Contractors ask us for an indoor wall panelboard that shares one three-phase feeder among plug-on branch breakers.
We need the box and its interior. Breakers, fillers and the door trim come from our present range.

1. Supply: 480Y/277 V, four wires, 60 Hz, 225 A continuous, 14 kA fault current, to UL 67. Nothing in the panel has to switch.
2. Spacings at 480 V: 25.4 mm through air and 50.8 mm over surfaces between phases, and 25.4 mm through air from phases to earthed metal.
3. Breakers: nine poles a side at 38.1 mm. Their jaws grip live edges 6 mm thick, 27.5 mm either side of the centre line, at three depths 33 mm apart; the rearmost edge starts 29 mm above the breaker feet. The feet take M5 screws 220 mm from the centre line. Each row shows through an opening of 106 × 348 mm.
4. Trim: it fits a box face of 660 × 914 mm with an opening of 620 × 874 mm. Overall depth is at most 185 mm.
5. Wall: four M10 anchors at 572 × 800 mm. Mass without breakers is at most 45 kg.
6. Feeder: from below, one cable per phase and neutral, 6 AWG to 300 kcmil, in conduit up to 3½ in. NEC 312.6(B) asks 254 mm of bending room, or 177.8 mm at a removable terminal.
7. Branches: at least 20 conduits of ½ or ¾ in at each end, and a neutral and an earth terminal for all 18 poles.
8. Boxes go in before the plaster. The interior follows later, must come out again with hand tools, and must set forward by up to 12 mm.
9. With the front cover off, the feeder terminals stay guarded. The guard stays attached and holds itself open for work.
10. Covers and guard take a 200 N push from a hand; the interior carries 150 N of breakers.
11. Volume is 2,000 a year. This is a mid-priced product, so cost matters, but not ahead of safe wiring.

**Design reasoning**

## What the brief fixes

The breaker jaws fix the live edges, the trim fixes the box face, and the bending rule fixes how low a terminal may sit. The free choices are how the three phases reach those edges, how the feeder reaches the phases, and how the interior hangs in the box.

Three loads matter:

- **Fault.** 14 kA can peak near 29 kA. Between conductors 33 mm apart that gives 2×10⁻⁷ × 29,000² / 0.033 = 5.1 kN/m.
- **Hand.** 200 N on any cover or guard.
- **Terminal screws.** A 300 kcmil cable needs about 31 Nm on its screw, which tries to twist the terminal off its seat.

## Main choices

| Question | Chosen | Alternative | Why it loses |
|---|---|---|---|
| Phases to jaws | Three bars one before another, gripped on their own edges | Bars side by side between the jaws | Of 55 mm, two gaps of 25.4 leave 1.4 mm for each bar |
| Feeder to bars | One bolt through all three phases | One bolt per phase, with stepped bar ends | Three 60 mm laps and two gaps take 231 mm; between the lowest breaker and the bending room there are 122 |
| Terminal guard | Hinged at its top | Sliding down | It is 237.5 mm high with 131.5 below it, so its top would stop at 239, still in front of the middle lug |
| Depth setting | Threaded studs with a nut behind and a disc in front | Shims | The interior would come off for every trial |

## Bars that are also the contacts

Each phase bar is 55 × 6 mm with 2 mm rounded edges. At an 18 mm stack hole the section is 219 mm², so 225 A gives 1.03 A/mm². The jaws fix the section, so copper would buy little: the three bars hold about 425 cm³, which is 1.1 kg in aluminium and 3.8 kg in copper. They are tin-plated 6101-T6.

The bars are 27 mm apart in air, but a plain spacer would give only 27 mm over its surface. Each middle insulator therefore has a fin. At its short end the way is 12 + 13 + 3 + 13 + 12 = 53 mm. Spigots line the bar holes and nest in the next insulator, and a glass tube covers each bolt.

Two M8 bolts clamp the stack. At 8 Nm each pulls 8 / (0.2 × 0.008) = 5 kN. The fault pushes with 5.1 × 0.456 = 2.3 kN; even with all of that on one bolt, (5,000 + 2,300) / 36.6 = 200 MPa stays below the 640 at which class 8.8 yields.

## One bolt, three phases

Below the breakers, each bar laps its own strap. An M10 bolt presses all the laps. At 22 Nm it pulls 22 / (0.2 × 0.010) = 11 kN, and spring washers hold that force as the aluminium settles. Moulded insulators put 9 mm of solid polyester between phases, and their skirts force a 29 mm way through air.

Phase A leaves to the left, B downward and C to the right. The price is that loosening this bolt opens all three phases.

## Room to bend the feeder

Lugs A and C sit beside the joint, with their mouths 255 and 257 mm above the knockout rims. Lug B must sit below the joint's skirt, whose lower edge is at 236 mm. With a lug 54 mm long its mouth comes to 181, and 254 mm of room is impossible. The joint can't rise enough either: the barrier under the breakers is less than 20 mm above the skirt.

So lug B uses the removable-terminal rule, with a nominal 179 mm. Its two screws enter a nut plate that stays on the strap, and it comes off from the front. The neutral lugs come off too, with 189 mm.

A rib under every lug but A bears on an edge or in a slot and takes the twist of the cable screw. Lug A hangs behind its strap, and its shoulder bears in a notch there. This keeps its cable screw further from the guard.

## Hanging and levelling

Four M10 studs are welded to the back. The pan hangs by two closed ears on the upper studs; open notches guide it on the lower ones. Notched nuts behind set the depth, and notched discs in front clamp it. The range is 13.5 mm, or nine turns.

## The guard and its stay

The guard is 2 mm steel on two friction hinges, closed by two M5 screws and lined with fibre. A strip of polyester film, fixed on the lower stack bolt, hooks over a screw head on the guard and holds it open at about 156°. The strip has its own thin nut outside the bus clamp, so film never carries the clamping force.

## Pieces and processes at 2,000 a year

Large sheets don't repay dies at this volume; small repeated parts and insulators do.

| Pieces | Material | Process and what it asks |
|---|---|---|
| Box | Steel DC01, 1.5 | Back turret punched; walls laser cut and flanged. Knockouts are slit, leaving two or three ties |
| Pan, end barrier | DC01 and S235, 2.5 | Turret punched, with tapped collars; barrier bent |
| Dead front, five sections | DC01, 1.5 | Punched or laser cut, bent, spot welded |
| Guard; panel brackets | S235, 2; DC01, 2.5 | Laser cut and bent; stamped |
| Discs, elevating nuts, hubs | DC01, S235, C10C | Stamped; hubs cold headed |
| Bars, most straps, neutral plate | 6101-T6, tin plated | Sawn from round-edged bar, drilled |
| Middle strap | 6101-T6, tin plated | Stamped, edges milled round |
| Lugs, terminal bars | 6101-T6, tin plated | Extruded, sawn, drilled, tapped |
| Neutral riser | Half-hard copper, 4 | Stamped and bent, with reliefs beside its tabs |
| Insulators and bases | BMC | Compression moulded, with draft |
| Lug barrier | GPO-3, 1.5 | Routed |
| Liners and shields | Vulcanised fibre | Die cut, folded hot where bent |
| Bolt sleeves | Wound GRP tube | Sawn |

Fasteners, hinges, cable screws, buffers and heat-shrink tube are bought.

## Order of assembly

1. Weld the studs, rivet the box and fit the elevating nuts.
2. On the pan, place the stack bolts, rear insulator and joint bracket.
3. Lay bars, straps and insulators in turn, then tighten the stack and the joint.
4. Add the neutral set, the remaining lugs and the earth bar.
5. Add end barrier, guard and lug barrier.
6. Hang the interior, tighten the discs and screw on the dead front.

## Check against the brief

| Need | Verdict |
|---|---|
| 1. 225 A, 14 kA, UL 67 | To be tested: temperature rise, fault and insulation |
| 2. Between phases | Air met, 27 mm. Surfaces 53 mm at the fins and an estimated 51 inside the joint; to be measured |
| 2. Phases to earth | Met at the bare bars, 26 mm to the dead front; under the guard's lip the front bar is only 20 away and relies on its sleeve, until the guard moves forward as below, which gives 20 + 13 = 33. The earthed screws under the middle strap have pan heads of 3.6 mm, which leave 25.9; round ones of 4.5 would leave only 25.0. Tolerances must fit in the 0.5 mm to spare, or the screws' wells go deeper. **Missed at the lugs**: lug A is 21.5 mm behind the guard, its screw 13.5 and lug B's 17.5 on the largest cable, with fibre between. The listing body would have to accept this, and the brief doesn't allow it: guard and lower cover must stand 13 mm further forward, which gives the nearest screw 13.5 + 13 = 26.5, to be measured on the largest cable. Brackets, lug barrier and stay must then be worked out anew, and the box may need 13 of the 21 mm of depth still free |
| 3. Breakers | Sizes met: nine poles at 38.1, 6 mm edges 27.5 off centre and 33 apart from 29 up, M5 threads at 220, openings 106 × 348; try real breakers before the moulds are cut |
| 4. Trim and depth | Met: 660 × 914 face, 620 × 874 opening, 164 mm deep. Side rivet heads stand 1.4 mm outside the face |
| 5. Anchors and mass | Anchor pattern met; about 37.5 kg estimated, to be weighed |
| 6. Feeder | The pan can hang 0.5 mm low on its studs. A, C and neutrals nominally met even then: 254.5, 256.7 and 188.5 mm. B nominally too, with 178.5 over a raised knockout ring and 179.0 to the plain wall. 1 mm lower on the strap it would have 177.5 over the ring and just miss, so lug B ends only 1 mm below the skirt. The 0.5 mm to spare at A and 0.7 at B leave out other play and tolerances: these have to be added up, and the studs and the ledge above the pan set higher by any excess |
| 7. Branches | Met: 26 conduit places at each end, 26 neutral and 19 earth ways |
| 8. Later fitting | Met: four discs release the interior; 13.5 mm of setting |
| 9. Guard | Attached, and held at 156° as drawn; the stay for the guard further forward is to be tested |
| 10. Loads | To be tested. Under 200 N the guard's edge is estimated at 120 MPa, and the flange behind an upper cover screw at 130. In DC01, with a yield of 140 MPa, both would be above my allowance of 108. Guard and end barrier are therefore of S235, whose yield of 235 lifts the allowance to 181. The 150 N of breakers isn't shown: studs and back have to be worked out with the pan fully forward |
| 11. Cost | Not costed |

**Weak spots still open.** The upper neutral bar is fed by two copper tabs totalling 68 mm², so heavy branches belong on the lower bar; a label must say so, or the tabs be widened. Several threads in sheet and bars are shorter than their diameter; their stripping torques are still to be worked out. With the guard unscrewed, a panel bracket bends under an estimated 45 N sideways, and needs a stiffening flange. The breaker openings are safe only with breakers or fillers fitted, which the rating plate must state.

**Still to be drawn.** The model below doesn't have the guard and lower cover 13 mm further forward, nor the brackets, lug barrier, stay and box depth that go with them, nor the stiffening flange of the panel brackets. All of them must be in it before it is released.

design.py (build123d, millimetres) builds the pieces and their assembly, and ends with product, the parts list, where each made piece names the folder of its shop programs. Its other words: bodies: what moves as one, the first standing still; joins: how the copies of a body hold; joints: a tree, each at 0 in the pose drawn; after: joints that move first; holds_by: the pair that keeps a setting, or hand, or load; stops: copies that meet at the end of a range; order: each copy with the way it comes from, and how far; show: about six seconds of the product at work; stands: false if it is held, hung or bolted down; mounted: what a wall, door or bench holds; set: formed after fitting; comes_out: pulls right out; yearly: how many are made in a year; spec: the ratings, loads, sizes and flows of such a product; turn: leaves its place by turning; tools: tool points with their payload. Part 1 of 3:

FILE: design.py
"""Main-lug panelboard, 225 A, 480Y/277 V, three phase, four wire, with a stacked plug-on bus for 18 poles.

The box stands on its bottom wall with its open face at y = 0. Pieces of the interior are built lying on their
backs (x across, y up the panel, z toward the front); names that end in _H are heights above the face of the pan.
"""
from math import acos, asin, atan2, degrees, hypot, pi, radians, tan

from build123d import *


SIDES = (-1, 1)
SHEET = 1.5  # box and dead front; every steel bend has an inside radius of one thickness
PLATE = 2.5  # pan and what stands on it
BEND_K = 0.38  # where the neutral line of a tight bend lies in the thickness
DRAFT = 1
PITCH = {4: 0.7, 5: 0.8, 6: 1, 8: 1.25, 10: 1.5, 18: 1.5}
CORE = {4: 3.3, 5: 4.2, 6: 5, 8: 6.8, 10: 8.5, 18: 16.5}
CLEAR = {4: 4.5, 5: 5.5, 6: 6.6, 8: 9, 10: 11}  # square holes of these sizes take the largest necks of DIN 603
TAPPED_COLLAR = {4: 1.4, 5: 2, 6: 2.4}  # how far it stands behind its sheet
TAP_ROOM, DRILL_POINT = 1.6, 140  # pitches of core hole under a blind thread, and the angle at which it ends
SCREW_TIP = 0.6  # chamfer at the end of screws and studs
MARK_DEEP = 0.15  # of ejector pins and spot welds
TANG_WASHER_T, BAR_WASHER_T, COMB_WASHER_T, PLATE_WASHER_T = 1.5, 1.2, 0.9, 1.4
CLINCH_HOLE, CLINCH_SHANK, CLINCH_D, CLINCH_HIGH = 8.7, 0.9, 11, 4  # self-clinching nut M6

# Box
BOX_W, BOX_HIGH, BOX_DEEP = 660, 914, 160
FLANGE, REAR_FLANGE, SEAM = 20, 22, 0.3
BACK_Y, BACK_W = BOX_DEEP - SHEET, 653
WALL_HOLE, WALL_HOLES, WALL_SEAT, WALL_SEAT_DEEP = 12.5, (572, 800), 26, 4
WALL_SEATS = [(s * WALL_HOLES[0] / 2, e * WALL_HOLES[1] / 2) for s in SIDES for e in SIDES]
SPARE_HOLE, SPARE_HOLES = 4.5, [(s * 282.5, s * y) for s in SIDES for y in (148.5, 227.5)]
RIVET_D, RIVET_HOLE, RIVET_HEAD, RIVET_CROWN, RIVET_BULB = 4, 4.2, 8.4, 1.4, 5.8
RIVET_EDGE, SEAM_RIVET_X = 11, 317.5
SEAM_RIVETS = [(s * SEAM_RIVET_X, 139.7 * k) for s in SIDES for k in range(-3, 4)]
END_RIVETS_X = [146 * k for k in range(-2, 3)]
CORNER_RIVETS_Y = (33, 80, 127)
CONDUIT = {0.5: 22.2, 0.75: 28.2, 1: 34.9, 1.5: 50.4, 2: 62.7, 2.5: 75.4, 3: 91.3, 3.5: 104.8}  # knockouts by trade size, NEMA 250
KNOCKOUT_STEP, KNOCKOUT_SLIT, KNOCKOUT_PIERCE = 0.5, 0.15, 1.2  # the rims are slit by laser, each cut from a start hole, not lanced
# Each rim is cut through but for so many ties, so wide: they bear the 44 N of UL 50, and yield to screwdriver and pliers
TIES = {0.5: (2, 2.5), 0.75: (2, 3.5), 1: (2, 4.5), 1.5: (3, 1.5), 2: (3, 2), 2.5: (3, 2.5), 3: (3, 3), 3.5: (3, 3.5)}
BRANCH_SIZES, FEEDER_SIZES, SIDE_SIZES = (0.75, 0.5), (3.5, 3, 2.5, 2, 1.5), (2, 1)
BRANCH_KNOCKOUTS = [(s * (83 + 35.3 * k), y) for s in SIDES for k in range(4) for y in (54, 89, 124)]
FEEDER_KNOCKOUT = (0, 81)
CORNER_KNOCKOUTS = [(s * 279.5, 128) for s in SIDES]
SIDE_KNOCKOUTS = [([(s * 382, 88) for s in SIDES], SIDE_SIZES)]
BOTTOM_KNOCKOUTS = [(BRANCH_KNOCKOUTS, BRANCH_SIZES), ([FEEDER_KNOCKOUT], FEEDER_SIZES)]
TOP_KNOCKOUTS = [*BOTTOM_KNOCKOUTS, (CORNER_KNOCKOUTS, BRANCH_SIZES)]
LEDGE_W, LEDGE_Z, LEDGE_TOP, LEDGE_STEP, LEDGE_LIP, LEDGE_OUT, LEDGE_RIVET_X = 102, 843.5, 9, -11.5, -20, 15, 31
LEDGE_RIVET, LEDGE_RIVET_HOLE = 6, 6.2

# Pan and its mounting
PAN_Y, PAN_Z, PAN_W, PAN_HIGH = 151, 448, 525, 750
STUD_D, STUD_LONG, STUD_X, STUD_Y, STUD_NOTCH = 10, 45, 207, 368.5, 12
EAR, NOTCH_SLACK = 26, 2  # the pan hangs by two closed ears on the upper studs, and its lower notches only guide it
STUD_HEAD, STUD_HEAD_T, STUD_HOLE = 20, 3, 10.2  # its head is projection welded behind the back
STUDS = [(s * STUD_X, PAN_Z + e * STUD_Y) for e in (1, -1) for s in SIDES]
DEPTH_RANGE = 13.5  # nuts behind the pan bring it forward in a recessed box
DISC_D, DISC_BORE, DISC_SLOT, DISC_SLOT_ROOT, DISC_SLOTS = 52, 18, 4.5, 16, 6
DISC_TURNS = (-8, 30, 0, 30)
WHEEL_D, WHEEL_T, WHEEL_SLOT = 48, 5, 6  # the nuts are notched wheels that stand out past the edge of the pan, for a finger or screwdriver
HUB_D, HUB_HIGH, HUB_ROUND, HUB_CUP, HUB_CUP_DEEP = 29, 8, 3, 17, 3
HUB_SPIGOT, HUB_SPIGOT_LONG = DISC_BORE - 0.2, PLATE - 0.5
LIFT_HOLE, LIFT_HOLES = 19, [(s * 107, 798) for s in SIDES]
TOOL_HOLE, TOOL_HOLES = 4, [(s * x, z) for s in SIDES for x, z in ((163, 473), (113, 393))]
OPTION_HOLE, OPTION_HOLES, SPARE_TAPS = 8, [(186, 700)], [(-122, 135)]
POLE, POLES = 38.1, 9  # a side
ANCHOR_X, ANCHOR_TAP = 220, 5
SLOT_X, SLOT_LONG, SLOT_W, SLOT_TIP, SLOT_TAPER = 239.5, 26.5, 5.5, 2.6, 8
SLOT_EDGE = [(-SLOT_LONG / 2, -SLOT_TIP / 2), (1.5 - SLOT_LONG / 2, -SLOT_W / 2), (SLOT_LONG / 2 - SLOT_TAPER, -SLOT_W / 2), (SLOT_LONG / 2, -SLOT_TIP / 2)]
COMB_W, COMB_TOOTH, COMB_TOOTH_W, COMB_TEETH = 3.5, 9.5, 3.4, 4

# Bus stack
BUS_Z, STACK_LONG, BOLT_PITCH = 550.3, 340, 3 * POLE
BAR_W, BAR_T, BAR_EDGE, BAR_PITCH, BAR_TOP = 55, 6, 2, 33, 720
BAR_H = [29 + BAR_PITCH * k for k in range(3)]
STACK_HOLES_Y = [k * BOLT_PITCH for k in (-1, 0, 1)]
STACK_BOLTS_Y = STACK_HOLES_Y[::2]  # the middle hole stays empty
STACK_BOLT, STACK_BOLT_LONG, STACK_BOLT_THREAD = 8, 130, 28
STACK_SLEEVE, STACK_HOLE, SLEEVE_PLAY = 12, 18, 0.5
SLEEVE_END_ROOM = 2.5  # between the bolt's neck and the front insulator, so that a stack nut clamps the bars and never the sleeve
PLAY = 0.4  # on the diameter of sleeves and collars, and across keys
# Fins and nested spigots keep the way over any surface to 2 in between phases and 1 in to earth, as in UL 67
SPIGOT_NEST, END_GAP, FIN_BEYOND = 8, 0.5, 13
SPINE_W, SPINE_LONG, SPINE_WALL = 26, STACK_LONG - 2 * FIN_BEYOND, 4
SPINE_CELLS = [(s * y, long) for s in SIDES for y, long in ((35, 44), (81, 40), (140, 25))]
REAR_W, REAR_FLOOR, REAR_RIB, REAR_RIB_H, REAR_TIP_W, REAR_TIP = 97, 5, 4, 12, 87, 177
FIN_W, FIN_T, FIN_TIP_W, FIN_TIP = 66, 3, 57, 195
FRONT_W, FRONT_SPINE, FRONT_T, FRONT_RELIEF, FRONT_RIM, FRONT_RIM_HIGH = 69, 6, 6, 3, 2.5, 6
FRONT_POCKET_W, FRONT_POCKETS, FRONT_RIB = 56, [(57, 38), (-57, 38), (-167, 24)], 10
FRONT_LIP_BORE, FRONT_LIP = 9.5, 2.5
FRONT_BED = FRONT_SPINE + FRONT_T - FRONT_RELIEF  # the clamp channel lies sunk, which leaves thread for the nut of the stay
CHANNEL_H = BAR_H[2] + BAR_T + FRONT_BED
CHANNEL_W, CHANNEL_LONG, CHANNEL_HIGH, CHANNEL_HOLE = 33, 286, 8.5, 13
FILM_W, FILM_T, FILM_FROM, FILM_TO, FILM_KEYHOLE_Y = 21, 0.5, -128, 79, 44
KEYHOLE, KEYHOLE_SLOT, KEYHOLE_LONG = 11.5, 6, 9
STACK_WASHER, STACK_WASHER_HIGH, STACK_NUT_HIGH = 22, 1.6, 6.8
FILM_H = CHANNEL_H + SHEET + STACK_WASHER_HIGH + STACK_NUT_HIGH  # on top of the lower stack nut, outside the clamp, under a nut of its own
STAY_WASHER, STAY_WASHER_T, STAY_NUT_HIGH = 16, 1.6, 4  # it bends round a nylon washer
SHRINK_T, SHRINK_GRIP, SHRINK_Z, SHRINK_LONG = 1, 0.02, 369, 36  # a sleeve covers the front bar where the lip of the safety panel is nearer than 1 in

# Dead front
FACE_Y, FACE_W, STEP, RIM, RIM_W, RIM_BEYOND, SHELF = 15, 438, 23, 10, 527, 28, 44
WINDOW_FROM, WINDOW_TO = 378, 726
FACE_REACH, SCREW_REACH, SCREW_X = 328.5, 299, 191  # from the middle of the pan
SEAT, SEAT_DEEP, SEAT_HOLE = 18, 3, 7.5
SEAT_H = PAN_Y - FACE_Y - SEAT_DEEP - SHEET
SHELF_NOTCH, SHELF_BRIDGE, CENTRE_NOTCH = 108, 9, 100  # shelves and flanges are notched to stay 1 in from the bare bars, as in UL 67
RAIL_Y, RAIL_INNER, RAIL_STEP_X, RAIL_FLOOR, RAIL_FLANGE, RAIL_TAB, RAIL_LAP = 37, 184, 217, 11, 17, 20, 19
WING_LIP = RAIL_Y + RAIL_FLOOR - FACE_Y - STEP - SEAM
CENTRE_Y, CENTRE_W, CENTRE_FLANGE = 20, 156, 16
BUFFER_D, BUFFER_TIP, BUFFER_HIGH, BUFFER_Z = 20, 17, 5, 352  # under a hand, the lower cover leans on the safety panel at its hinges and its lip
LABEL, LABEL_T, LABEL_Z, LABEL_RIVET, LABEL_RIVET_X = (103, 54), 0.5, 345, 2.5, 47.5

# End barrier, lug barrier and their brackets
END_Z, END_W, END_FOOT_W, END_FOOT, END_FLANGE = 766, 398, 466, 38, 30
END_SHOULDER = [(END_FOOT_W / 2, 15), (END_W / 2, 30)]
END_SCREWS = [(s * 222, END_Z - y) for s in SIDES for y in (13, 29)]
END_SEATS = [(s * SCREW_X, PAN_Z + SCREW_REACH - END_Z) for s in SIDES]
BRACKET_X, BRACKET_Z, BRACKET_W, BRACKET_FOOT, BRACKET_H = 160, 369, 82, 36, 120
BRACKET_SCREW_X, BRACKET_SCREW_Y = 25, 25
PUSH_X, PUSH_H, PUSH_HOLE, PUSH_HEAD, PUSH_CROWN, PUSH_GRIP = 33.5, (14, 95), 6.5, 15.5, 2.2, 4.15
PUSH_PIN, PUSH_PIN_GAP = 5.5, 0.4
BARRIER_Z, BARRIER_W, BARRIER_T, BARRIER_FOOT, BARRIER_SLOT = BRACKET_Z + PLATE, 203, 1.5, 2 * PLATE, (62, 12)
LAP_FROM, LAP_TO = 35, 57  # the right sheet rides up on the left one
LAP_RISE = degrees(atan2(BARRIER_T, BRACKET_X + BRACKET_W / 2 - LAP_TO))

# Safety panel
PANEL_T, PANEL_H, PANEL_W, PANEL_BOTTOM = 2, 129.5, 407, 133  # a hand may lean on it
HINGE_LEAF, HINGE_T, HINGE_PIN, HINGE_KNUCKLES, HINGE_GAP = 20, 1, 3, 8, 0.3
HINGE_R = HINGE_PIN / 2 + HINGE_T
HINGE_Z, HINGE_H = BRACKET_Z - HINGE_R, PANEL_H - PANEL_T - HINGE_R
WELD_SPOT, WELD_SPOTS = 6, [(s * BRACKET_X + 31 * k, -HINGE_LEAF / 2) for s in SIDES for k in (-1, 0, 1)]
PANEL_LIP_W, PANEL_LIP, PANEL_EDGE = 236, 8.5, 4
PANEL_NOTCH_X, PANEL_NOTCH_Z = 175, 167
PANEL_SCREW_X, LINER_SCREW_Z, LINER_SCREW_HOLE = 164.5, 141, 4.2
BUTTON, BUTTON_LONG, BUTTON_NECK, BUTTON_NECK_HIGH, BUTTON_HEAD, BUTTON_HEAD_HIGH = 4, 6, 5.5, 2, 8.5, 2.4  # DIN 923
LINER_T, LINER_W, LINER_TOP, LINER_TONGUE_W = 1, 396, 345, 296
EYELET, EYELETS = 3, [(s * 189, z) for s in SIDES for z in (187, 337)]
POST_X, POST_W, POST_FOOT, POST_JOGGLE_X, POST_TIP_X = 209, 32, 18, 181, 155
POST_RIVET_X, POST_RIVET_Y = 10, 8
POST_LINER_FROM, POST_LINER_TO, POST_LINER_FLAP = 2, 118, 10
# The open panel clears the lug barrier and comes to lie on the end of the lower stack bolt.
PANEL_REST = (STACK_BOLT_LONG - PLATE - HINGE_H, BUS_Z - BOLT_PITCH - STACK_BOLT / 2 + SCREW_TIP - HINGE_Z)
PANEL_OPEN = round(180 - degrees(atan2(*PANEL_REST) + asin((PANEL_H - HINGE_H) / hypot(*PANEL_REST))), 1)
# The front sheet is its stay: it bends out from under its washer on that bolt, and its keyhole hangs on the neck of the liner screw.
# Seen from the hinge (forward, up), that root and the neck make a triangle with the taut stay.
STAY_ROOT_Y = STACK_BOLTS_Y[0] + STAY_WASHER / 2
STAY_LONG = FILM_KEYHOLE_Y + KEYHOLE_LONG - STAY_ROOT_Y
STAY_ROOT = (FILM_H + FILM_T / 2 - HINGE_H, BUS_Z + STAY_ROOT_Y - HINGE_Z)
STAY_NECK = (PANEL_H + BUTTON_NECK_HIGH / 2 - HINGE_H, LINER_SCREW_Z - HINGE_Z)
ROOT_R, NECK_R = hypot(*STAY_ROOT), hypot(*STAY_NECK)
PANEL_RAISED = round(degrees(atan2(*STAY_NECK) - atan2(*STAY_ROOT) - acos((ROOT_R ** 2 + NECK_R ** 2 - STAY_LONG ** 2) / (2 * ROOT_R * NECK_R))), 1)

# Single-bolt joint
JOINT_Z, JOINT_LAP = 294, 60
JOINT_HOLE, JOINT_SPIGOT, JOINT_SLEEVE, JOINT_SLEEVE_UP, NECK_ROOM = 24, 18.8, 14, 1.5, 16
LONG_COLLAR, SHORT_COLLAR = 3 * BAR_T - END_GAP, 2 * BAR_T - END_GAP
JOINT_BOLT, JOINT_BOLT_LONG, JOINT_BOLT_THREAD = 10, 110, 26
SKIRT, SKIRT_CORNER, SKIRT_T, SKIRT_EDGE = (104, 116), 16, 3, 1
SKIRT_MARK, SKIRT_MARKS = 6, [(s * 43.5, e * 24.5) for s in SIDES for e in SIDES]
PAD, PAD_CORNER, PAD_BLEND, PAD_HIGH, PEG_PAD_HIGH, CAP_PAD_HIGH = (54, 59), 2, 1.5, 5, 1, 6
CAP_T = SKIRT_T + CAP_PAD_HIGH
SIDE_STRAP_W, PEG, PEG_HIGH, PEG_X = 40, 7, 6.5, 11
PEGS = [(s * PEG_X, -(SIDE_STRAP_W + PEG + PLAY) / 2) for s in SIDES]
KEY_FROM, KEY_TO, KEY_T, KEY_HIGH = (SIDE_STRAP_W + PLAY) / 2, 50, 7, 18
SPACERS_H = [BAR_H[0] + BAR_T, BAR_H[1] - BAR_T, BAR_H[1] + 2 * BAR_T]
SADDLE_H, SADDLE_W, SADDLE_LONG, TONGUE, TONGUE_DEEP = BAR_H[0] - CAP_T, 50, 32, 14, 4
SADDLE_FOOT, SADDLE_SCREW_Y, BOLT_BUFFER_HIGH = 22, 38, 9  # a buffer on the pan keeps the loose bolt's neck in its hole
# At 22 N m the nut holds the laps with 11 kN and leaves both springs half their travel
HEAD_SPRING_T, NUT_SPRING_T, JOINT_WASHER, JOINT_WASHER_T = 2.8, 2.5, 34, 3
JOINT_TOP_H = BAR_H[2] + BAR_T + CAP_T
# The washer lies sunk in the front cap, so that with the springs' cones more than two threads stand past the nut
CAP_RECESS, CAP_RECESS_DEEP = JOINT_WASHER + 2, 4
JOINT_SEAT_H = JOINT_TOP_H - CAP_RECESS_DEEP

# Lug for one cable, 6 AWG to 300 kcmil. For that size NEC table 312.6(B) asks 10 in from mouth to wall, or 7 in if the lug is removable.
# Lugs A and C have 10 in. Lug B and the neutral lugs have 7 in: they come off from the front by two screws, and go back with the cable in them.
LUG_W, LUG_HIGH, LUG_BODY, LUG_LONG, LUG_TANG, LUG_ROUND = 27, 28, 29, 54, 6, 1
LUG_BORE, LUG_BORE_Z, LUG_MOUTH = 17, 12.5, 0.5
TANG_Y = 42
TANG_HOLES = [(s * 5.5, TANG_Y + s * 5) for s in SIDES]
TANG_PLATE_LONG, TANG_PLATE_T, TANG_PLATE_CORNER = 24, 2, 5  # steel between the aluminium and each pair of conical washers or nuts
NUT_PLATE_W, NUT_PLATE_T, NUT_PLATE_FROM, NUT_PLATE_SCREW_Y = 25, 6, 19, 25
NUT_PLATE_TAPS = [(0, NUT_PLATE_SCREW_Y), *TANG_HOLES]
HEEL_Y, HEEL_W, HEEL_HIGH = 11.6, 6, 4  # a rib under it bears on an edge of its strap or plate, and takes the torque of the cable screw
LUG_SCREW, LUG_SCREW_LONG, LUG_SCREW_NOSE, LUG_SCREW_SUNK, LUG_SCREW_DOWN, LUG_SCREW_LIFT = 18, 16, 3, 5, 1, 12
LUG_TAP_DEEP = 20.5  # the drill leaves a round bed under the cable

# Straps: phase A leaves the joint to the left, B downward and C to the right
STRAPS_H = [BAR_H[2] - BAR_T, BAR_H[1] + BAR_T, BAR_H[0] + 2 * BAR_T]
SIDE_LUG_X, SIDE_STRAP_END, LEFT_LUG_Z, MIDDLE_LUG_Z, MIDDLE_STRAP_END = 87, 100.5, 257, 181, 149
RIGHT_LUG_Z = JOINT_Z - (SIDE_STRAP_W + HEEL_W + PLAY) / 2 - HEEL_Y
LUG_SPACER_W, LUG_SPACER_T = 25, 5  # lug A hangs behind its strap, so that on the largest cable its screw stays 0.5 in from the safety panel
PHASE_LUGS = [(-SIDE_LUG_X, LEFT_LUG_Z, STRAPS_H[0] - LUG_SPACER_T - LUG_TANG),
              (0, MIDDLE_LUG_Z, STRAPS_H[1] + BAR_T),
              (SIDE_LUG_X, RIGHT_LUG_Z, STRAPS_H[2] + BAR_T)]
SIDE_STRAP_HOLES = [(RIGHT_LUG_Z + y - JOINT_Z, -SIDE_LUG_X - x) for x, y in TANG_HOLES]
FRONT_STRAP_HOLES = [(JOINT_Z - LEFT_LUG_Z - y, x - SIDE_LUG_X) for x, y in TANG_HOLES]
STRAP_NOTCH_X, STRAP_NOTCH_ROUND = JOINT_Z - LEFT_LUG_Z - LUG_BODY - PLAY / 2, 4  # the shoulder of lug A bears in this notch
STRAP_NOTCH_Y = (LUG_W + PLAY) / 2 + STRAP_NOTCH_ROUND - SIDE_LUG_X
MIDDLE_STRAP_HOLES = [(x, MIDDLE_LUG_Z + y - JOINT_Z) for x, y in TANG_HOLES]
HEEL_SLOT_Y, HEEL_SLOT_W = MIDDLE_LUG_Z + HEEL_Y - JOINT_Z, HEEL_W + PLAY
NIB, NIB_HIGH, NIBS = 5, 2.5, [(s * 17.5, -57) for s in SIDES]

# Base and sheet under the middle strap
WRAP_T, WRAP_W, WRAP_HIGH, WRAP_FROM, WRAP_TO = 1, BAR_W + 6, 40, -29, 38
BASE_Z, BASE_LONG, BASE_W, BASE_CORNER, BASE_SCREW_Y = 160, 54, 22, 8, 16
BASE_HIGH = (STRAPS_H[1] - WRAP_T) / 2
BASE_WELL, BASE_WELL_FLOOR, BASE_TAP_DEEP, BASE_MOUTH = 13.5, 5, 20, 0.5
STRAP_SCREW_HEAD, STRAP_SCREW_SUNK = 2.24 * 6, 0.2  # ISO 10642, under the cable
STRAP_SINK = STRAP_SCREW_HEAD + 2 * STRAP_SCREW_SUNK
STRAP_SCREWS = [(0, z - JOINT_Z) for z in (BASE_Z, MIDDLE_LUG_Z + NUT_PLATE_SCREW_Y)]  # into the base, and into the nut plate

# Neutral
NEUTRAL_X, NEUTRAL_Z = -135.5, 256
SHIELD_T, SHIELD_LEFT, SHIELD_RIGHT, SHIELD_H, SHIELD_NOTCH = 1.5, -78, 33.5, 118, 9
FOOT_W, FOOT_LONG, FOOT_HIGH, FOOT_FLOOR, FOOT_WALL = 57, 198, 11.5, 5, 4.5
FOOT_END_POCKET, FOOT_BLEND, FOOT_TRAY, FOOT_TRAY_DEEP = 17, 2, 152, 3
FOOT_GUSSET_X, FOOT_GUSSET = 14.3, [(FOOT_FLOOR, 6.5, 13), (FOOT_FLOOR + 1.5, 3, 10), (FOOT_HIGH, 2.6, 2)]  # height, width and reach, from its flared foot up
FOOT_SCREW_Y, FOOT_SLOT, FOOT_BOSS, FOOT_BORE, FOOT_BORE_DEEP = 92, 7.5, 20, 17, 6.5
FOOT_MARKS = [(5, 8.5, FOOT_SCREW_Y, FOOT_FLOOR), (3.5, 26, 95, FOOT_HIGH)]  # diameter and place, in each corner
NEUTRAL_PLATE_H, NEUTRAL_PLATE_T = SHIELD_T + FOOT_HIGH, 6
NEUTRAL_LEFT, NEUTRAL_RIGHT, NEUTRAL_FROM, NEUTRAL_TO = -64, 31, -50, 60
NEUTRAL_BOLTS = [(s * 18, 38) for s in SIDES]
BOND_TAP, BOND_TAPS = 5, [(4.5, 38), (18, 54)]
NEUTRAL_LUG_Y, NEUTRAL_LUGS_X = -65, [1 + s * (LUG_W / 2 + 0.1) for s in SIDES]
NEUTRAL_TANG_SCREWS = [(lug + x, NEUTRAL_LUG_Y + y) for lug in NEUTRAL_LUGS_X for x, y in TANG_HOLES]
RISER_X, RISER_T, RISER_EDGE, RISER_LONG, RISER_HIGH, RISER_CORNER = -34.5, 4, 1.5, 100, 81, 6
RAIL_BAR_X, RAIL_BAR_W, RAIL_BAR_HIGH, RAIL_BAR_WEB, RAIL_BAR_FLANGE, RAIL_BAR_EDGE = -56.5, 15, 20, 9.5, 4, 0.8
RAIL_BAR_PITCH, RAIL_BAR_WAYS, RAIL_BAR_FIXED, RAIL_BAR_TAP, RAIL_BAR_WIRE = 16.3, 11, 2, 8, 7.5
RAIL_WIRE_Z, RAIL_MOUTH, RAIL_SCREW_LONG, RAIL_SCREW_SUNK = 8.5, 0.6, 10, 3
COMB_BAR_X, COMB_BAR_W, COMB_BAR_HIGH, COMB_BAR_EDGE = -46.5, 9.5, 14, 1  # a key passes it to the screws of the lower bar
COMB_BAR_PITCH, COMB_BAR_WAYS, COMB_BAR_FIXED, COMB_BAR_TAP = 8.4, 19, 4, 6
TERMINAL_WIRE, TERMINAL_MOUTH, EARTH_WIRE = 5.8, 7, 6.2
COMB_WIRE_Z, COMB_MOUTH, COMB_SCREW_LONG, COMB_SCREW_PROUD = 6.5, 0.3, 10, 3
# A flat drill stops just above the floor of each wire hole, and the dog point of the screw reaches past the thread to this bed
RAIL_BED_Z, COMB_BED_Z, DOG = 5, 3.8, {6: (4, 1.5), 8: (5.5, 2)}
RAIL_TAP_DEEP = RAIL_BAR_HIGH - RAIL_BED_Z - TAP_ROOM * PITCH[RAIL_BAR_TAP]
COMB_TAP_DEEP = COMB_BAR_HIGH - COMB_BED_Z - TAP_ROOM * PITCH[COMB_BAR_TAP]
TAB_W, TAB_TOP, TAB_WINDOW_TOP = 8.5, 54.5, 72
TAB_ROOT = TAB_TOP - 2 * RISER_T  # a sharper bend would crack
TAB_RELIEF, TAB_RELIEF_FROM, TAB_RELIEF_TO = 3.3, TAB_ROOT - 2, TAB_TOP + 2  # beside the bends, so that they don't tear
TAB_TIP = RAIL_BAR_X + 6.3  # the screws of the lower bar pass it with their washers
RISER_BEND = pi / 2 * (1 + BEND_K) * RISER_T  # the length of metal in a bend
EARTH_X, EARTH_Z, EARTH_BAR_WAYS = 185, 266, 21  # on the pan across from the neutral, open to the right gutter
EARTH_LUG_X, EARTH_LUG_Z = 145, 191  # a sixth lug, on bare metal beside the earth bar, takes the feeder's earth wire

# Fixings in the pan; the right row of breaker slots is the left one turned round
SLOT_ROWS = [POLE / 2 * (POLES - 0.5 - k) for k in range(2 * POLES)]
COMB_SLOTS = [(s * SLOT_X, BUS_Z - s * y) for s in SIDES for y in SLOT_ROWS[::2]]
LEVER_SLOTS = [(s * SLOT_X, BUS_Z - s * y) for s in SIDES for y in SLOT_ROWS[1::2]]
ANCHORS = [(s * ANCHOR_X, BUS_Z - s * (y - POLE / 4)) for s in SIDES for y in SLOT_ROWS]
NECK_HOLES = [(0, BUS_Z + BOLT_PITCH * k) for k in (-1, 0, 1, 2)]
TONGUE_SLOT, TONGUE_SLOTS = (TONGUE + PLAY, PLATE + 2 * PLAY), [(0, JOINT_Z - (SADDLE_W - PLATE) / 2)]
BRACKET_SCREWS = [(s * BRACKET_X + e * BRACKET_SCREW_X, BRACKET_Z + BRACKET_SCREW_Y) for s in SIDES for e in SIDES]
SADDLE_SCREWS = [(0, JOINT_Z + SADDLE_SCREW_Y)]
STUD_NOTCHES = [(x, z + NOTCH_SLACK - STUD_NOTCH / 2) for x, z in STUDS[2:]]
FOOT_SCREWS = [(NEUTRAL_X, NEUTRAL_Z + s * FOOT_SCREW_Y) for s in SIDES]
BASE_SCREWS = [(0, BASE_Z + s * BASE_SCREW_Y) for s in SIDES]
CLINCH_NUTS = END_SCREWS + [(EARTH_LUG_X + x, EARTH_LUG_Z + y) for x, y in TANG_HOLES]
EARTH_HEEL = (EARTH_LUG_X, EARTH_LUG_Z + HEEL_Y)
POST_RIVETS = [(s * (POST_X + POST_RIVET_X), PAN_Z - SCREW_REACH + e * POST_RIVET_Y) for s in SIDES for e in SIDES]

UP = (Align.CENTER, Align.CENTER, Align.MIN)
DOWN = (Align.CENTER, Align.CENTER, Align.MAX)
OVER = Rot(0, 180, 0)


def across(x=0):
    """The plane of a section (y, z) that is extruded along x."""
    return Plane.YZ.offset(x)


def along(y=0):
    """The plane of a section (x, z) that is extruded along y."""
    return Plane.XZ.offset(-y)


def folded(plane, points, thick, radius=None):
    """Section of bent sheet: one face runs through the points, and the metal lies to their left."""
    radius = radius or thick
    face = [Vector(*p) for p in points]
    ways = [(b - a).normalized() for a, b in zip(face, face[1:])]
    lefts = [Vector(-w.Y, w.X) for w in ways]
    other = [p + (a + b) * (thick / (1 + a.dot(b))) for p, a, b in zip(face, lefts[:1] + lefts, lefts + lefts[-1:])]
    with BuildSketch() as section:
        Polygon(*face, *other[::-1], align=None)
        for k in range(1, len(face) - 1):
            inner, outer = (other[k], face[k]) if ways[k].dot(lefts[k - 1]) > 0 else (face[k], other[k])
            fillet(section.vertices().sort_by_distance(inner)[0], radius)
            fillet(section.vertices().sort_by_distance(outer)[0], radius + thick)
    return plane * section.sketch


def mirrored(points):
    """The points of a symmetric section, from those of its right half."""
    return [(-x, y) for x, y in points[::-1]] + points


def holes(places, d, plane=Plane.XY, reach=300):
    """Round holes square to the plane, which reach so far to either side of it."""
    with Locations(plane), Locations(*places):
        Cylinder(d / 2, 2 * reach, mode=Mode.SUBTRACT)


def collars(places, d, thick, plane=Plane.XY):
    """Tapped collars drawn backward out of a sheet whose front is the plane."""
    with Locations(plane.offset(-thick)), Locations(*places):
        Cylinder((d + thick) / 2, TAPPED_COLLAR[d], align=DOWN)
    holes(places, d, plane, thick + TAPPED_COLLAR[d])


def blind_threads(places, d, deep, mouth, point=DRILL_POINT):
    """Holes with a chamfered mouth that are tapped so deep from the places, and drilled a little further."""
    drilled = deep + TAP_ROOM * PITCH[d]
    with Locations(*places):
        CounterSinkHole(d / 2, d / 2 + mouth, deep, 90)
        Cylinder(CORE[d] / 2, drilled, align=DOWN, mode=Mode.SUBTRACT)
        if point < 180:
            with Locations((0, 0, -drilled)):
                Cone(0, CORE[d] / 2, CORE[d] / 2 / tan(radians(point / 2)), align=DOWN, mode=Mode.SUBTRACT)


def drafted(d, high, mode=Mode.ADD, opens=False):
    """A moulded boss or bore that rises from diameter d and narrows, or opens, by the draft."""
    Cone(d / 2, d / 2 + (1 if opens else -1) * high * tan(radians(DRAFT)), high, align=UP, mode=mode)


def seats(places, d, deep, hole):
    """Dimples pressed back into a sheet whose front is z = 0, each with a hole."""
    for z, mode in ((-SHEET, Mode.ADD), (0, Mode.SUBTRACT)):
        with Locations(*[(x, y, z) for x, y in places]):
            Cone(d / 2, d / 2 + deep, deep, align=DOWN, mode=mode)  # the turret's emboss has no blend at rim and floor
    holes(places, hole)


def marks(places, d, z):
    """The shallow round marks that ejector pins or welding electrodes leave in a face."""
    holes(places, d, Plane.XY.offset(z), MARK_DEEP)


def rim_cuts(sizes):
    """Radius, first angle and sweep of each cut from tie to tie. A ring on two ties has them square to those of its slug."""
    cuts = []
    for k, size in enumerate(sizes):
        (count, wide), r = TIES[size], (CONDUIT[size] - KNOCKOUT_SLIT) / 2
        first, tie = 90 * k if count == 2 else 90, degrees(wide / r)
        cuts += [(r, first + 360 * n / count + tie / 2, 360 / count - tie) for n in range(count)]
    return cuts


def knockout_slits(sizes):
    with BuildSketch() as slits:
        for r, start, sweep in rim_cuts(sizes):
            with BuildLine():
                inner, outer = CenterArc((0, 0), r - KNOCKOUT_SLIT / 2, start, sweep), CenterArc((0, 0), r + KNOCKOUT_SLIT / 2, start, sweep)
                Line(inner @ 0, outer @ 0)
                Line(inner @ 1, outer @ 1)
            make_face()
            with PolarLocations(r, 1, start + degrees(KNOCKOUT_PIERCE / 2 / r)):
                Circle(KNOCKOUT_PIERCE / 2)
    return slits.sketch


def knockouts(groups, slit):
    """Concentric knockouts in a wall whose outside is z = 0: each rim is slit, and from the largest inward every other ring is pressed into the box."""
    with BuildSketch() as rings:
        for places, sizes in groups:
            with Locations(*places):
                for k, size in enumerate(sizes):
                    Circle((CONDUIT[size] - KNOCKOUT_SLIT) / 2, mode=Mode.SUBTRACT if k % 2 else Mode.ADD)
    extrude(Plane.XY.offset(SHEET) * rings.sketch, KNOCKOUT_STEP)
    extrude(rings.sketch, KNOCKOUT_STEP, mode=Mode.SUBTRACT)
    if slit:
        patterns = [(places, knockout_slits(sizes)) for places, sizes in groups]
        with BuildSketch() as cuts:
            for places, rims in patterns:
                with Locations(*places):
                    add(rims)
        extrude(cuts.sketch, SHEET + KNOCKOUT_STEP, mode=Mode.SUBTRACT)


def ways(count, pitch, fixed):
    """Places along a terminal bar: its wire ways, and the two by which it is fixed."""
    return [pitch * k for k in range(-(count // 2), count // 2 + 1) if abs(k) != fixed], [s * fixed * pitch for s in SIDES]


RAIL_WAYS, RAIL_FIXINGS = ways(RAIL_BAR_WAYS, RAIL_BAR_PITCH, RAIL_BAR_FIXED)
COMB_WAYS, COMB_FIXINGS = ways(COMB_BAR_WAYS, COMB_BAR_PITCH, COMB_BAR_FIXED)
COMB_ENDS = [s * (COMB_WAYS[-1] + COMB_BAR_PITCH) for s in SIDES]
EARTH_WAYS, _ = ways(EARTH_BAR_WAYS, COMB_BAR_PITCH, COMB_BAR_FIXED)
EARTH_SCREWS = [(EARTH_X, EARTH_Z + y) for y in COMB_FIXINGS]


# ---------------------------------------------------------------- box

def make_back():
    middle = BOX_HIGH / 2
    with BuildPart() as back:
        Box(BACK_W, BOX_HIGH - 2 * SHEET, SHEET, align=DOWN)
        seats(WALL_SEATS, WALL_SEAT, WALL_SEAT_DEEP, WALL_HOLE)
        holes(SEAM_RIVETS, RIVET_HOLE)
        holes([(x, e * (middle - RIVET_EDGE)) for x in END_RIVETS_X for e in SIDES], RIVET_HOLE)
        holes([(s * LEDGE_RIVET_X, LEDGE_Z - middle) for s in SIDES], LEDGE_RIVET_HOLE)
        holes([(x, z - middle) for x, z in STUDS], STUD_HOLE)
        holes(SPARE_HOLES, SPARE_HOLE)
    return back.part


def make_side_wall(pierced=True, slit=True):
    deep = BOX_DEEP + SHEET  # its rear flange laps behind the back
    with BuildPart() as wall:
        extrude(folded(across(), [(0, FLANGE), (0, 0), (deep, 0), (deep, REAR_FLANGE)], SHEET), BOX_HIGH / 2 - SHEET, both=True)
        if pierced:
            holes([(e * (BOX_HIGH / 2 - RIVET_EDGE), y) for y in CORNER_RIVETS_Y for e in SIDES], RIVET_HOLE)
            holes([(y, BOX_W / 2 - x) for x, y in SEAM_RIVETS if x > 0], RIVET_HOLE, along(deep), 2 * SHEET)
        knockouts(SIDE_KNOCKOUTS, slit)
    return wall.part


def end_wall(groups, pierced, slit, open_corners=()):
    half, inset = BOX_W / 2 - SHEET, 2 * SHEET + 1
    with BuildPart() as wall:
        extrude(folded(along(BACK_Y / 2), mirrored([(half, 0), (half, FLANGE)]), SHEET), BACK_Y / 2 - inset, both=True)
        extrude(folded(across(), [(0, FLANGE), (0, 0), (FLANGE, 0)], SHEET), BOX_W / 2 - FLANGE - SEAM, both=True)
        extrude(folded(across(), [(BACK_Y - FLANGE, 0), (BACK_Y, 0), (BACK_Y, FLANGE)], SHEET), half - inset, both=True)
        if pierced:
            holes([(y, RIVET_EDGE) for y in CORNER_RIVETS_Y], RIVET_HOLE, across(), BOX_W)
            holes([(x, RIVET_EDGE) for x in END_RIVETS_X], RIVET_HOLE, along(BACK_Y), 2 * SHEET)
            if open_corners:
                holes(open_corners, CONDUIT[BRANCH_SIZES[0]])
        knockouts(groups, slit)
    return wall.part


def make_bottom_wall(pierced=True, slit=True):
    return end_wall(BOTTOM_KNOCKOUTS, pierced, slit, open_corners=CORNER_KNOCKOUTS)


def make_top_wall(pierced=True, slit=True):
    return end_wall(TOP_KNOCKOUTS, pierced, slit)


def make_ledge():
    """The lipped bracket that takes the weight of the pan while it is fitted, in a box hung for top feed."""
    with BuildPart() as ledge:
        section = [(LEDGE_LIP, LEDGE_OUT), (LEDGE_STEP - SHEET, LEDGE_OUT), (LEDGE_STEP - SHEET, 0), (LEDGE_TOP, 0)]
        extrude(folded(across(), section, SHEET), LEDGE_W / 2, both=True)
        holes([(s * LEDGE_RIVET_X, 0) for s in SIDES], LEDGE_RIVET_HOLE)
    return ledge.part


def notched_wheel(d, bore, slot, thick):
    with BuildPart() as wheel:
        with BuildSketch():
            Circle(d / 2)
            Circle(bore / 2, mode=Mode.SUBTRACT)
            with PolarLocations(d / 2, DISC_SLOTS):
                SlotOverall(d - 2 * DISC_SLOT_ROOT, slot, mode=Mode.SUBTRACT)
        extrude(amount=thick)
    return wheel.part


def make_notched_disc():
    return notched_wheel(DISC_D, DISC_BORE, DISC_SLOT, PLATE)


def make_elevating_nut():
    return notched_wheel(WHEEL_D, STUD_D, WHEEL_SLOT, WHEEL_T)


def make_disc_hub():
    with BuildPart() as hub:
        Cylinder(HUB_D / 2, HUB_HIGH, align=UP)
        fillet(hub.edges().sort_by(Axis.Z)[-1], HUB_ROUND)
        Cylinder(HUB_SPIGOT / 2, HUB_SPIGOT_LONG, align=DOWN)
        with Locations((0, 0, HUB_HIGH)):
            CounterBoreHole(STUD_D / 2, HUB_CUP / 2, HUB_CUP_DEEP)
    return hub.part


# ---------------------------------------------------------------- pan and what stands on it

def lever_slot():
    with BuildSketch() as slot:
        Polygon(*SLOT_EDGE, *[(x, -y) for x, y in SLOT_EDGE[::-1]], align=None)
    return slot.sketch


def comb_slot():
    with BuildSketch() as slot:
        Rectangle(SLOT_LONG, COMB_W)
        with GridLocations((SLOT_LONG - COMB_TOOTH_W) / (COMB_TEETH - 1), 0, COMB_TEETH, 1):
            Rectangle(COMB_TOOTH_W, COMB_TOOTH)
    return slot.sketch


def make_pan():
    """Its origin is the middle of its face. A screwdriver in a slot levers a breaker onto the bars; its screw enters an anchor hole."""
    level, slots = Plane((0, -PAN_Z, 0)), ((comb_slot(), COMB_SLOTS), (lever_slot(), LEVER_SLOTS))
    with BuildPart() as pan:
        Box(PAN_W, PAN_HIGH, PLATE, align=DOWN)
        with Locations(level), Locations(*STUDS[:2]):
            Box(EAR, EAR, PLATE, align=DOWN)
        with BuildSketch(level):
            for slot, places in slots:
                with Locations(*[Location((x, z), 180 if x > 0 else 0) for x, z in places]):
                    add(slot)
            with Locations(*NECK_HOLES):
                Rectangle(CLEAR[STACK_BOLT], CLEAR[STACK_BOLT])
            with Locations(*TONGUE_SLOTS):
                Rectangle(*TONGUE_SLOT)
            with Locations(*STUD_NOTCHES):
                SlotCenterToCenter(STUD_NOTCH, STUD_NOTCH, rotation=90)
            with Locations(EARTH_HEEL):
                SlotCenterToCenter(LUG_W, HEEL_SLOT_W)
        extrude(amount=-PLATE, mode=Mode.SUBTRACT)
        holes(STUDS[:2], CLEAR[STUD_D], level)
        holes(LIFT_HOLES, LIFT_HOLE, level)
        holes(TOOL_HOLES, TOOL_HOLE, level)
        holes(OPTION_HOLES, OPTION_HOLE, level)
        holes(POST_RIVETS, RIVET_HOLE, level)
        holes(CLINCH_NUTS, CLINCH_HOLE, level)  # too close together for collars, they take clinch nuts
        collars(ANCHORS, ANCHOR_TAP, PLATE, level)
        collars(BRACKET_SCREWS + SADDLE_SCREWS + FOOT_SCREWS + BASE_SCREWS + SPARE_TAPS, 6, PLATE, level)
        collars(EARTH_SCREWS, 4, PLATE, level)
    return pan.part


def make_end_barrier():
    with BuildPart() as barrier:
        extrude(folded(across(), [(-END_FOOT, 0), (0, 0), (0, SEAT_H), (-END_FLANGE, SEAT_H)], PLATE), END_FOOT_W / 2, both=True)
        with BuildSketch(along()):
            outline = [(END_FOOT_W / 2, 0), *END_SHOULDER, (END_W / 2, SEAT_H)]
            Polygon(*mirrored(outline), align=None)
        extrude(amount=END_FOOT, mode=Mode.INTERSECT)
        holes([(x, z - END_Z) for x, z in END_SCREWS], CLEAR[6])
        collars(END_SEATS, 6, PLATE, Plane.XY.offset(SEAT_H))
    return barrier.part

def make_barrier_bracket():
    with BuildPart() as bracket:
        extrude(folded(across(), [(0, BRACKET_H), (0, 0), (BRACKET_FOOT, 0)], PLATE), BRACKET_W / 2, both=True)
        holes([(s * BRACKET_SCREW_X, BRACKET_SCREW_Y) for s in SIDES], CLEAR[6])
        holes([(s * PUSH_X, h) for s in SIDES for h in PUSH_H], PUSH_HOLE, along())
    return bracket.part


def make_left_lug_barrier():
    """It is slid over the bars from the left; y is the height above the pan."""
    long, wide = BARRIER_SLOT
    with BuildPart() as barrier:
        with BuildSketch():
            with Locations((-BARRIER_W, BARRIER_FOOT)):
                Rectangle(BARRIER_W + LAP_TO, BRACKET_H - BARRIER_FOOT, align=Align.MIN)
            with Locations(*[(LAP_TO, h + BAR_T / 2) for h in BAR_H]):
                SlotOverall(long + 2 * LAP_TO, wide, mode=Mode.SUBTRACT)
        extrude(amount=-BARRIER_T)
        holes([(-BRACKET_X - PUSH_X, h) for h in PUSH_H], PUSH_HOLE)
    return barrier.part


def make_right_lug_barrier():
    """It laps the left sheet and shuts its slots. Its origin is at the outer edge of its bracket."""
    edge = BRACKET_X + BRACKET_W / 2
    with BuildPart() as barrier:
        with BuildSketch():
            with Locations((LAP_FROM - edge, BARRIER_FOOT)):
                Rectangle(BARRIER_W - LAP_FROM, BRACKET_H - BARRIER_FOOT, align=Align.MIN)
        extrude(amount=-BARRIER_T)
        holes([(BRACKET_X + PUSH_X - edge, h) for h in PUSH_H], PUSH_HOLE)
    return barrier.part


def make_panel_bracket():
    """It carries a lower screw of the dead front and, behind a joggle, the free edge of the safety panel."""
    ledge = PANEL_H - PANEL_T
    joggle = POST_JOGGLE_X - POST_X
    with BuildPart() as bracket:
        section = [(POST_FOOT, PLATE), (0, PLATE), (0, SEAT_H), (joggle, SEAT_H), (joggle - SEAT_H + ledge, ledge), (POST_TIP_X - POST_X, ledge)]
        extrude(folded(along(), section, PLATE), POST_W / 2, both=True)
        holes([(POST_RIVET_X, s * POST_RIVET_Y) for s in SIDES], RIVET_HOLE)
        collars([(SCREW_X - POST_X, 0)], 6, PLATE, Plane.XY.offset(SEAT_H))
        collars([(PANEL_SCREW_X - POST_X, 0)], 5, PLATE, Plane.XY.offset(ledge))
    return bracket.part


def make_bracket_liner():
    """It wraps the edge of the left panel bracket, so that the way round it from the neutral bars is 1 in; y is the height above the pan."""
    edge = POST_W / 2 + LINER_T
    with BuildPart() as liner:
        extrude(folded(along(POST_LINER_TO), [(-POST_W / 2, 0), (edge, 0), (edge, -POST_LINER_FLAP)], LINER_T), POST_LINER_TO - POST_LINER_FROM, dir=(0, -1, 0))
    return liner.part


def make_safety_panel():
    """Its origin lies in its face, in front of the hinge line."""
    level = Plane((0, -HINGE_Z, 0))
    with BuildPart() as panel:
        with BuildSketch(level):
            outline = [(PANEL_NOTCH_X, PANEL_BOTTOM), (PANEL_NOTCH_X, PANEL_NOTCH_Z), (PANEL_W / 2, PANEL_NOTCH_Z), (PANEL_W / 2, HINGE_Z - PANEL_EDGE)]
            Polygon(*mirrored(outline), align=None)
        extrude(amount=-PANEL_T)
        extrude(folded(across(), [(PANEL_EDGE, -PANEL_LIP), (PANEL_EDGE, 0), (-PANEL_LIP, 0)], PANEL_T), PANEL_LIP_W / 2, both=True)
        holes([(s * PANEL_SCREW_X, PAN_Z - SCREW_REACH) for s in SIDES], CLEAR[6], level)
        holes([(0, LINER_SCREW_Z)], LINER_SCREW_HOLE, level)
        holes(EYELETS, EYELET + 0.1, level)
        marks(WELD_SPOTS, WELD_SPOT, 0)
    return panel.part


def make_panel_liner():
    level = Plane((0, -HINGE_Z, 0))
    with BuildPart() as liner:
        with BuildSketch(level):
            outline = [(LINER_TONGUE_W / 2, PANEL_BOTTOM + 1), (LINER_TONGUE_W / 2, PANEL_NOTCH_Z + 3), (LINER_W / 2, PANEL_NOTCH_Z + 3), (LINER_W / 2, LINER_TOP)]
            Polygon(*mirrored(outline), align=None)
        extrude(amount=-LINER_T)
        holes([(0, LINER_SCREW_Z)], LINER_SCREW_HOLE, level)
        holes(EYELETS, EYELET + 0.1, level)
    return liner.part


# ---------------------------------------------------------------- bus stack

def bus_bar(start, end, wide=BAR_W):
    """A length of round-edged bar, from y = start to end."""
    with BuildSketch(along(end)) as section:
        RectangleRounded(wide, BAR_T, BAR_EDGE, align=(Align.CENTER, Align.MIN))
    extrude(section.sketch, end - start)


def make_phase_bar():
    """Its round edges lead the jaws of plug-on breakers in. Its origin is the middle of the stack."""
    with BuildPart() as bar:
        bus_bar(JOINT_Z - JOINT_LAP / 2 - BUS_Z, BAR_TOP - BUS_Z)
        holes([(0, y) for y in STACK_HOLES_Y], STACK_HOLE)
        holes([(0, JOINT_Z - BUS_Z)], JOINT_HOLE)
    return bar.part


def spine_cells(z, deep):
    """Cores the spine of a stack insulator from its face at z."""
    with BuildSketch(Plane.XY.offset(z)) as cells:
        for y, long in SPINE_CELLS:
            with Locations((0, y)):
                RectangleRounded(SPINE_W - 2 * SPINE_WALL, long, SPINE_WALL / 2)
    extrude(cells.sketch, deep, taper=DRAFT, mode=Mode.SUBTRACT)


def stack_spigots():
    """From the back of an insulator they line the holes of a bar, and nest in the insulator behind it."""
    with Locations(*[Pos(0, y) * OVER for y in STACK_HOLES_Y]):
        drafted(STACK_HOLE - PLAY, BAR_T + SPIGOT_NEST)


def stack_sockets(back, front):
    """Bores for the sleeves, each with a socket for a spigot at its front."""
    for d, z in ((STACK_SLEEVE + PLAY, back), (STACK_HOLE - PLAY / 2, front - SPIGOT_NEST - END_GAP)):
        with Locations(*[(0, y, z) for y in STACK_HOLES_Y]):
            drafted(d, front - z, Mode.SUBTRACT, opens=True)


def make_rear_insulator():
    with BuildPart() as insulator:
        with BuildSketch():
            Rectangle(REAR_W, STACK_LONG)
            Rectangle(REAR_TIP_W, REAR_TIP, align=(Align.CENTER, Align.MIN))
        extrude(amount=REAR_FLOOR, taper=DRAFT)
        with BuildSketch(Plane.XY.offset(REAR_FLOOR)):
            with GridLocations(0, POLE, 1, POLES):  # the ribs guide the breakers' shrouds
                Rectangle(REAR_W - 1, REAR_RIB)
        extrude(amount=REAR_RIB_H - REAR_FLOOR, taper=DRAFT)
        with BuildSketch(Plane.XY.offset(REAR_FLOOR)):
            Rectangle(SPINE_W, SPINE_LONG)
        extrude(amount=BAR_H[0] - REAR_FLOOR, taper=DRAFT)
        spine_cells(0, BAR_H[0] - REAR_FLOOR)
        stack_sockets(0, BAR_H[0])
    return insulator.part


def make_middle_insulator():
    """Its fin stands between two bars and lengthens the way over the surface."""
    high = BAR_PITCH - BAR_T
    spine = (high - FIN_T) / 2
    with BuildPart() as insulator:
        with BuildSketch(Plane.XY.offset(spine)):
            Rectangle(FIN_W, STACK_LONG)
            Rectangle(FIN_TIP_W, FIN_TIP, align=(Align.CENTER, Align.MIN))
        extrude(amount=FIN_T, taper=DRAFT)
        for z, way in ((spine, -1), (spine + FIN_T, 1)):
            with BuildSketch(Plane.XY.offset(z)):
                Rectangle(SPINE_W, SPINE_LONG)
            extrude(amount=way * spine, taper=DRAFT)
            spine_cells(z + way * spine, -way * spine)
        stack_spigots()
        stack_sockets(-BAR_T - SPIGOT_NEST, high)
    return insulator.part


def make_front_insulator():
    face = FRONT_SPINE + FRONT_T
    rib_from = CHANNEL_W / 2 + PLAY
    with BuildPart() as insulator:
        with BuildSketch(Plane.XY.offset(FRONT_SPINE)):
            Rectangle(FRONT_W, STACK_LONG)
        extrude(amount=FRONT_T, taper=DRAFT)
        with BuildSketch(Plane.XY.offset(FRONT_SPINE)):
            Rectangle(SPINE_W, SPINE_LONG)
        extrude(amount=-FRONT_SPINE, taper=DRAFT)
        spine_cells(0, FRONT_SPINE - 1)
        with BuildSketch(Plane.XY.offset(face)):
            with GridLocations(FRONT_W - FRONT_RIM - 0.5, 0, 2, 1):
                Rectangle(FRONT_RIM, STACK_LONG - 0.5)
        extrude(amount=FRONT_RIM_HIGH, taper=DRAFT)
        with BuildSketch(Plane.XY.offset(face)):
            with GridLocations(FRONT_POCKET_W / 2 + rib_from, BOLT_PITCH, 2, 3):  # they hold the clamp channel in line
                Rectangle(FRONT_POCKET_W / 2 - rib_from, FRONT_RIB)
        extrude(amount=FRONT_RELIEF, taper=DRAFT)
        with BuildSketch(Plane.XY.offset(face)):
            for y, long in FRONT_POCKETS:
                with Locations((0, y)):
                    Rectangle(FRONT_POCKET_W, long)
        extrude(amount=-FRONT_RELIEF, taper=DRAFT, mode=Mode.SUBTRACT)
        with BuildSketch(Plane.XY.offset(face)):
            Rectangle(CHANNEL_W + 2 * PLAY, CHANNEL_LONG + 4 * PLAY)
        extrude(amount=FRONT_BED - face, taper=DRAFT, mode=Mode.SUBTRACT)
        stack_spigots()
        with Locations(*[(0, y, FRONT_BED - FRONT_LIP) for y in STACK_HOLES_Y]):  # the sleeves end under a lip
            drafted(FRONT_LIP_BORE, FRONT_LIP, Mode.SUBTRACT)
            with Locations(OVER):
                drafted(STACK_SLEEVE + PLAY, face + BAR_T + SPIGOT_NEST, Mode.SUBTRACT, opens=True)
    return insulator.part


def make_clamp_channel():
    with BuildPart() as channel:
        extrude(folded(along(), mirrored([(CHANNEL_W / 2, 0), (CHANNEL_W / 2, CHANNEL_HIGH)]), SHEET), CHANNEL_LONG / 2, both=True)
        holes([(0, y) for y in STACK_BOLTS_Y], CLEAR[STACK_BOLT])
        holes([(0, 0)], CHANNEL_HOLE)
    return channel.part


def make_front_sheet():
    """The stay of the safety panel: a strip of film that is bolted at its lower end and stands before the clamp channel until it is needed."""
    with BuildPart() as sheet:
        with BuildSketch():
            with Locations((0, (FILM_FROM + FILM_TO) / 2)):
                Rectangle(FILM_W, FILM_TO - FILM_FROM)
            with Locations((0, FILM_KEYHOLE_Y + KEYHOLE_LONG / 2)):
                SlotCenterToCenter(KEYHOLE_LONG, KEYHOLE_SLOT, rotation=90, mode=Mode.SUBTRACT)
        extrude(amount=FILM_T)
        holes([(0, STACK_BOLTS_Y[0])], CLEAR[STACK_BOLT])
        holes([(0, FILM_KEYHOLE_Y)], KEYHOLE)
        holes([(0, 0)], CHANNEL_HOLE)
    return sheet.part


def sleeve(outside, bolt, long):
    with BuildPart() as tube:
        Cylinder(outside / 2, long, align=UP)
        holes([(0, 0)], bolt + SLEEVE_PLAY)
    return tube.part


def make_stack_sleeve():
    return sleeve(STACK_SLEEVE, STACK_BOLT, CHANNEL_H - FRONT_LIP - SLEEVE_END_ROOM - PLATE)


# ---------------------------------------------------------------- joint, straps and lugs

def joint_plate(pad_high):
    """A skirt about z = 0, with a pad of that height in front."""
    with BuildPart() as plate:
        with BuildSketch() as outline:
            Rectangle(*SKIRT)
            chamfer(outline.vertices(), SKIRT_CORNER)
        extrude(amount=SKIRT_T / 2, both=True)
        fillet(plate.edges().filter_by(Plane.XY), SKIRT_EDGE)
        with BuildSketch(Plane.XY.offset(SKIRT_T / 2)):
            RectangleRounded(*PAD, PAD_CORNER)
        extrude(amount=pad_high, taper=5 * DRAFT)
        fillet(plate.faces().filter_by(Plane.XY).sort_by(Axis.Z)[1].inner_wires().edges(), PAD_BLEND)
        marks(SKIRT_MARKS, SKIRT_MARK, SKIRT_T / 2)
    return plate.part
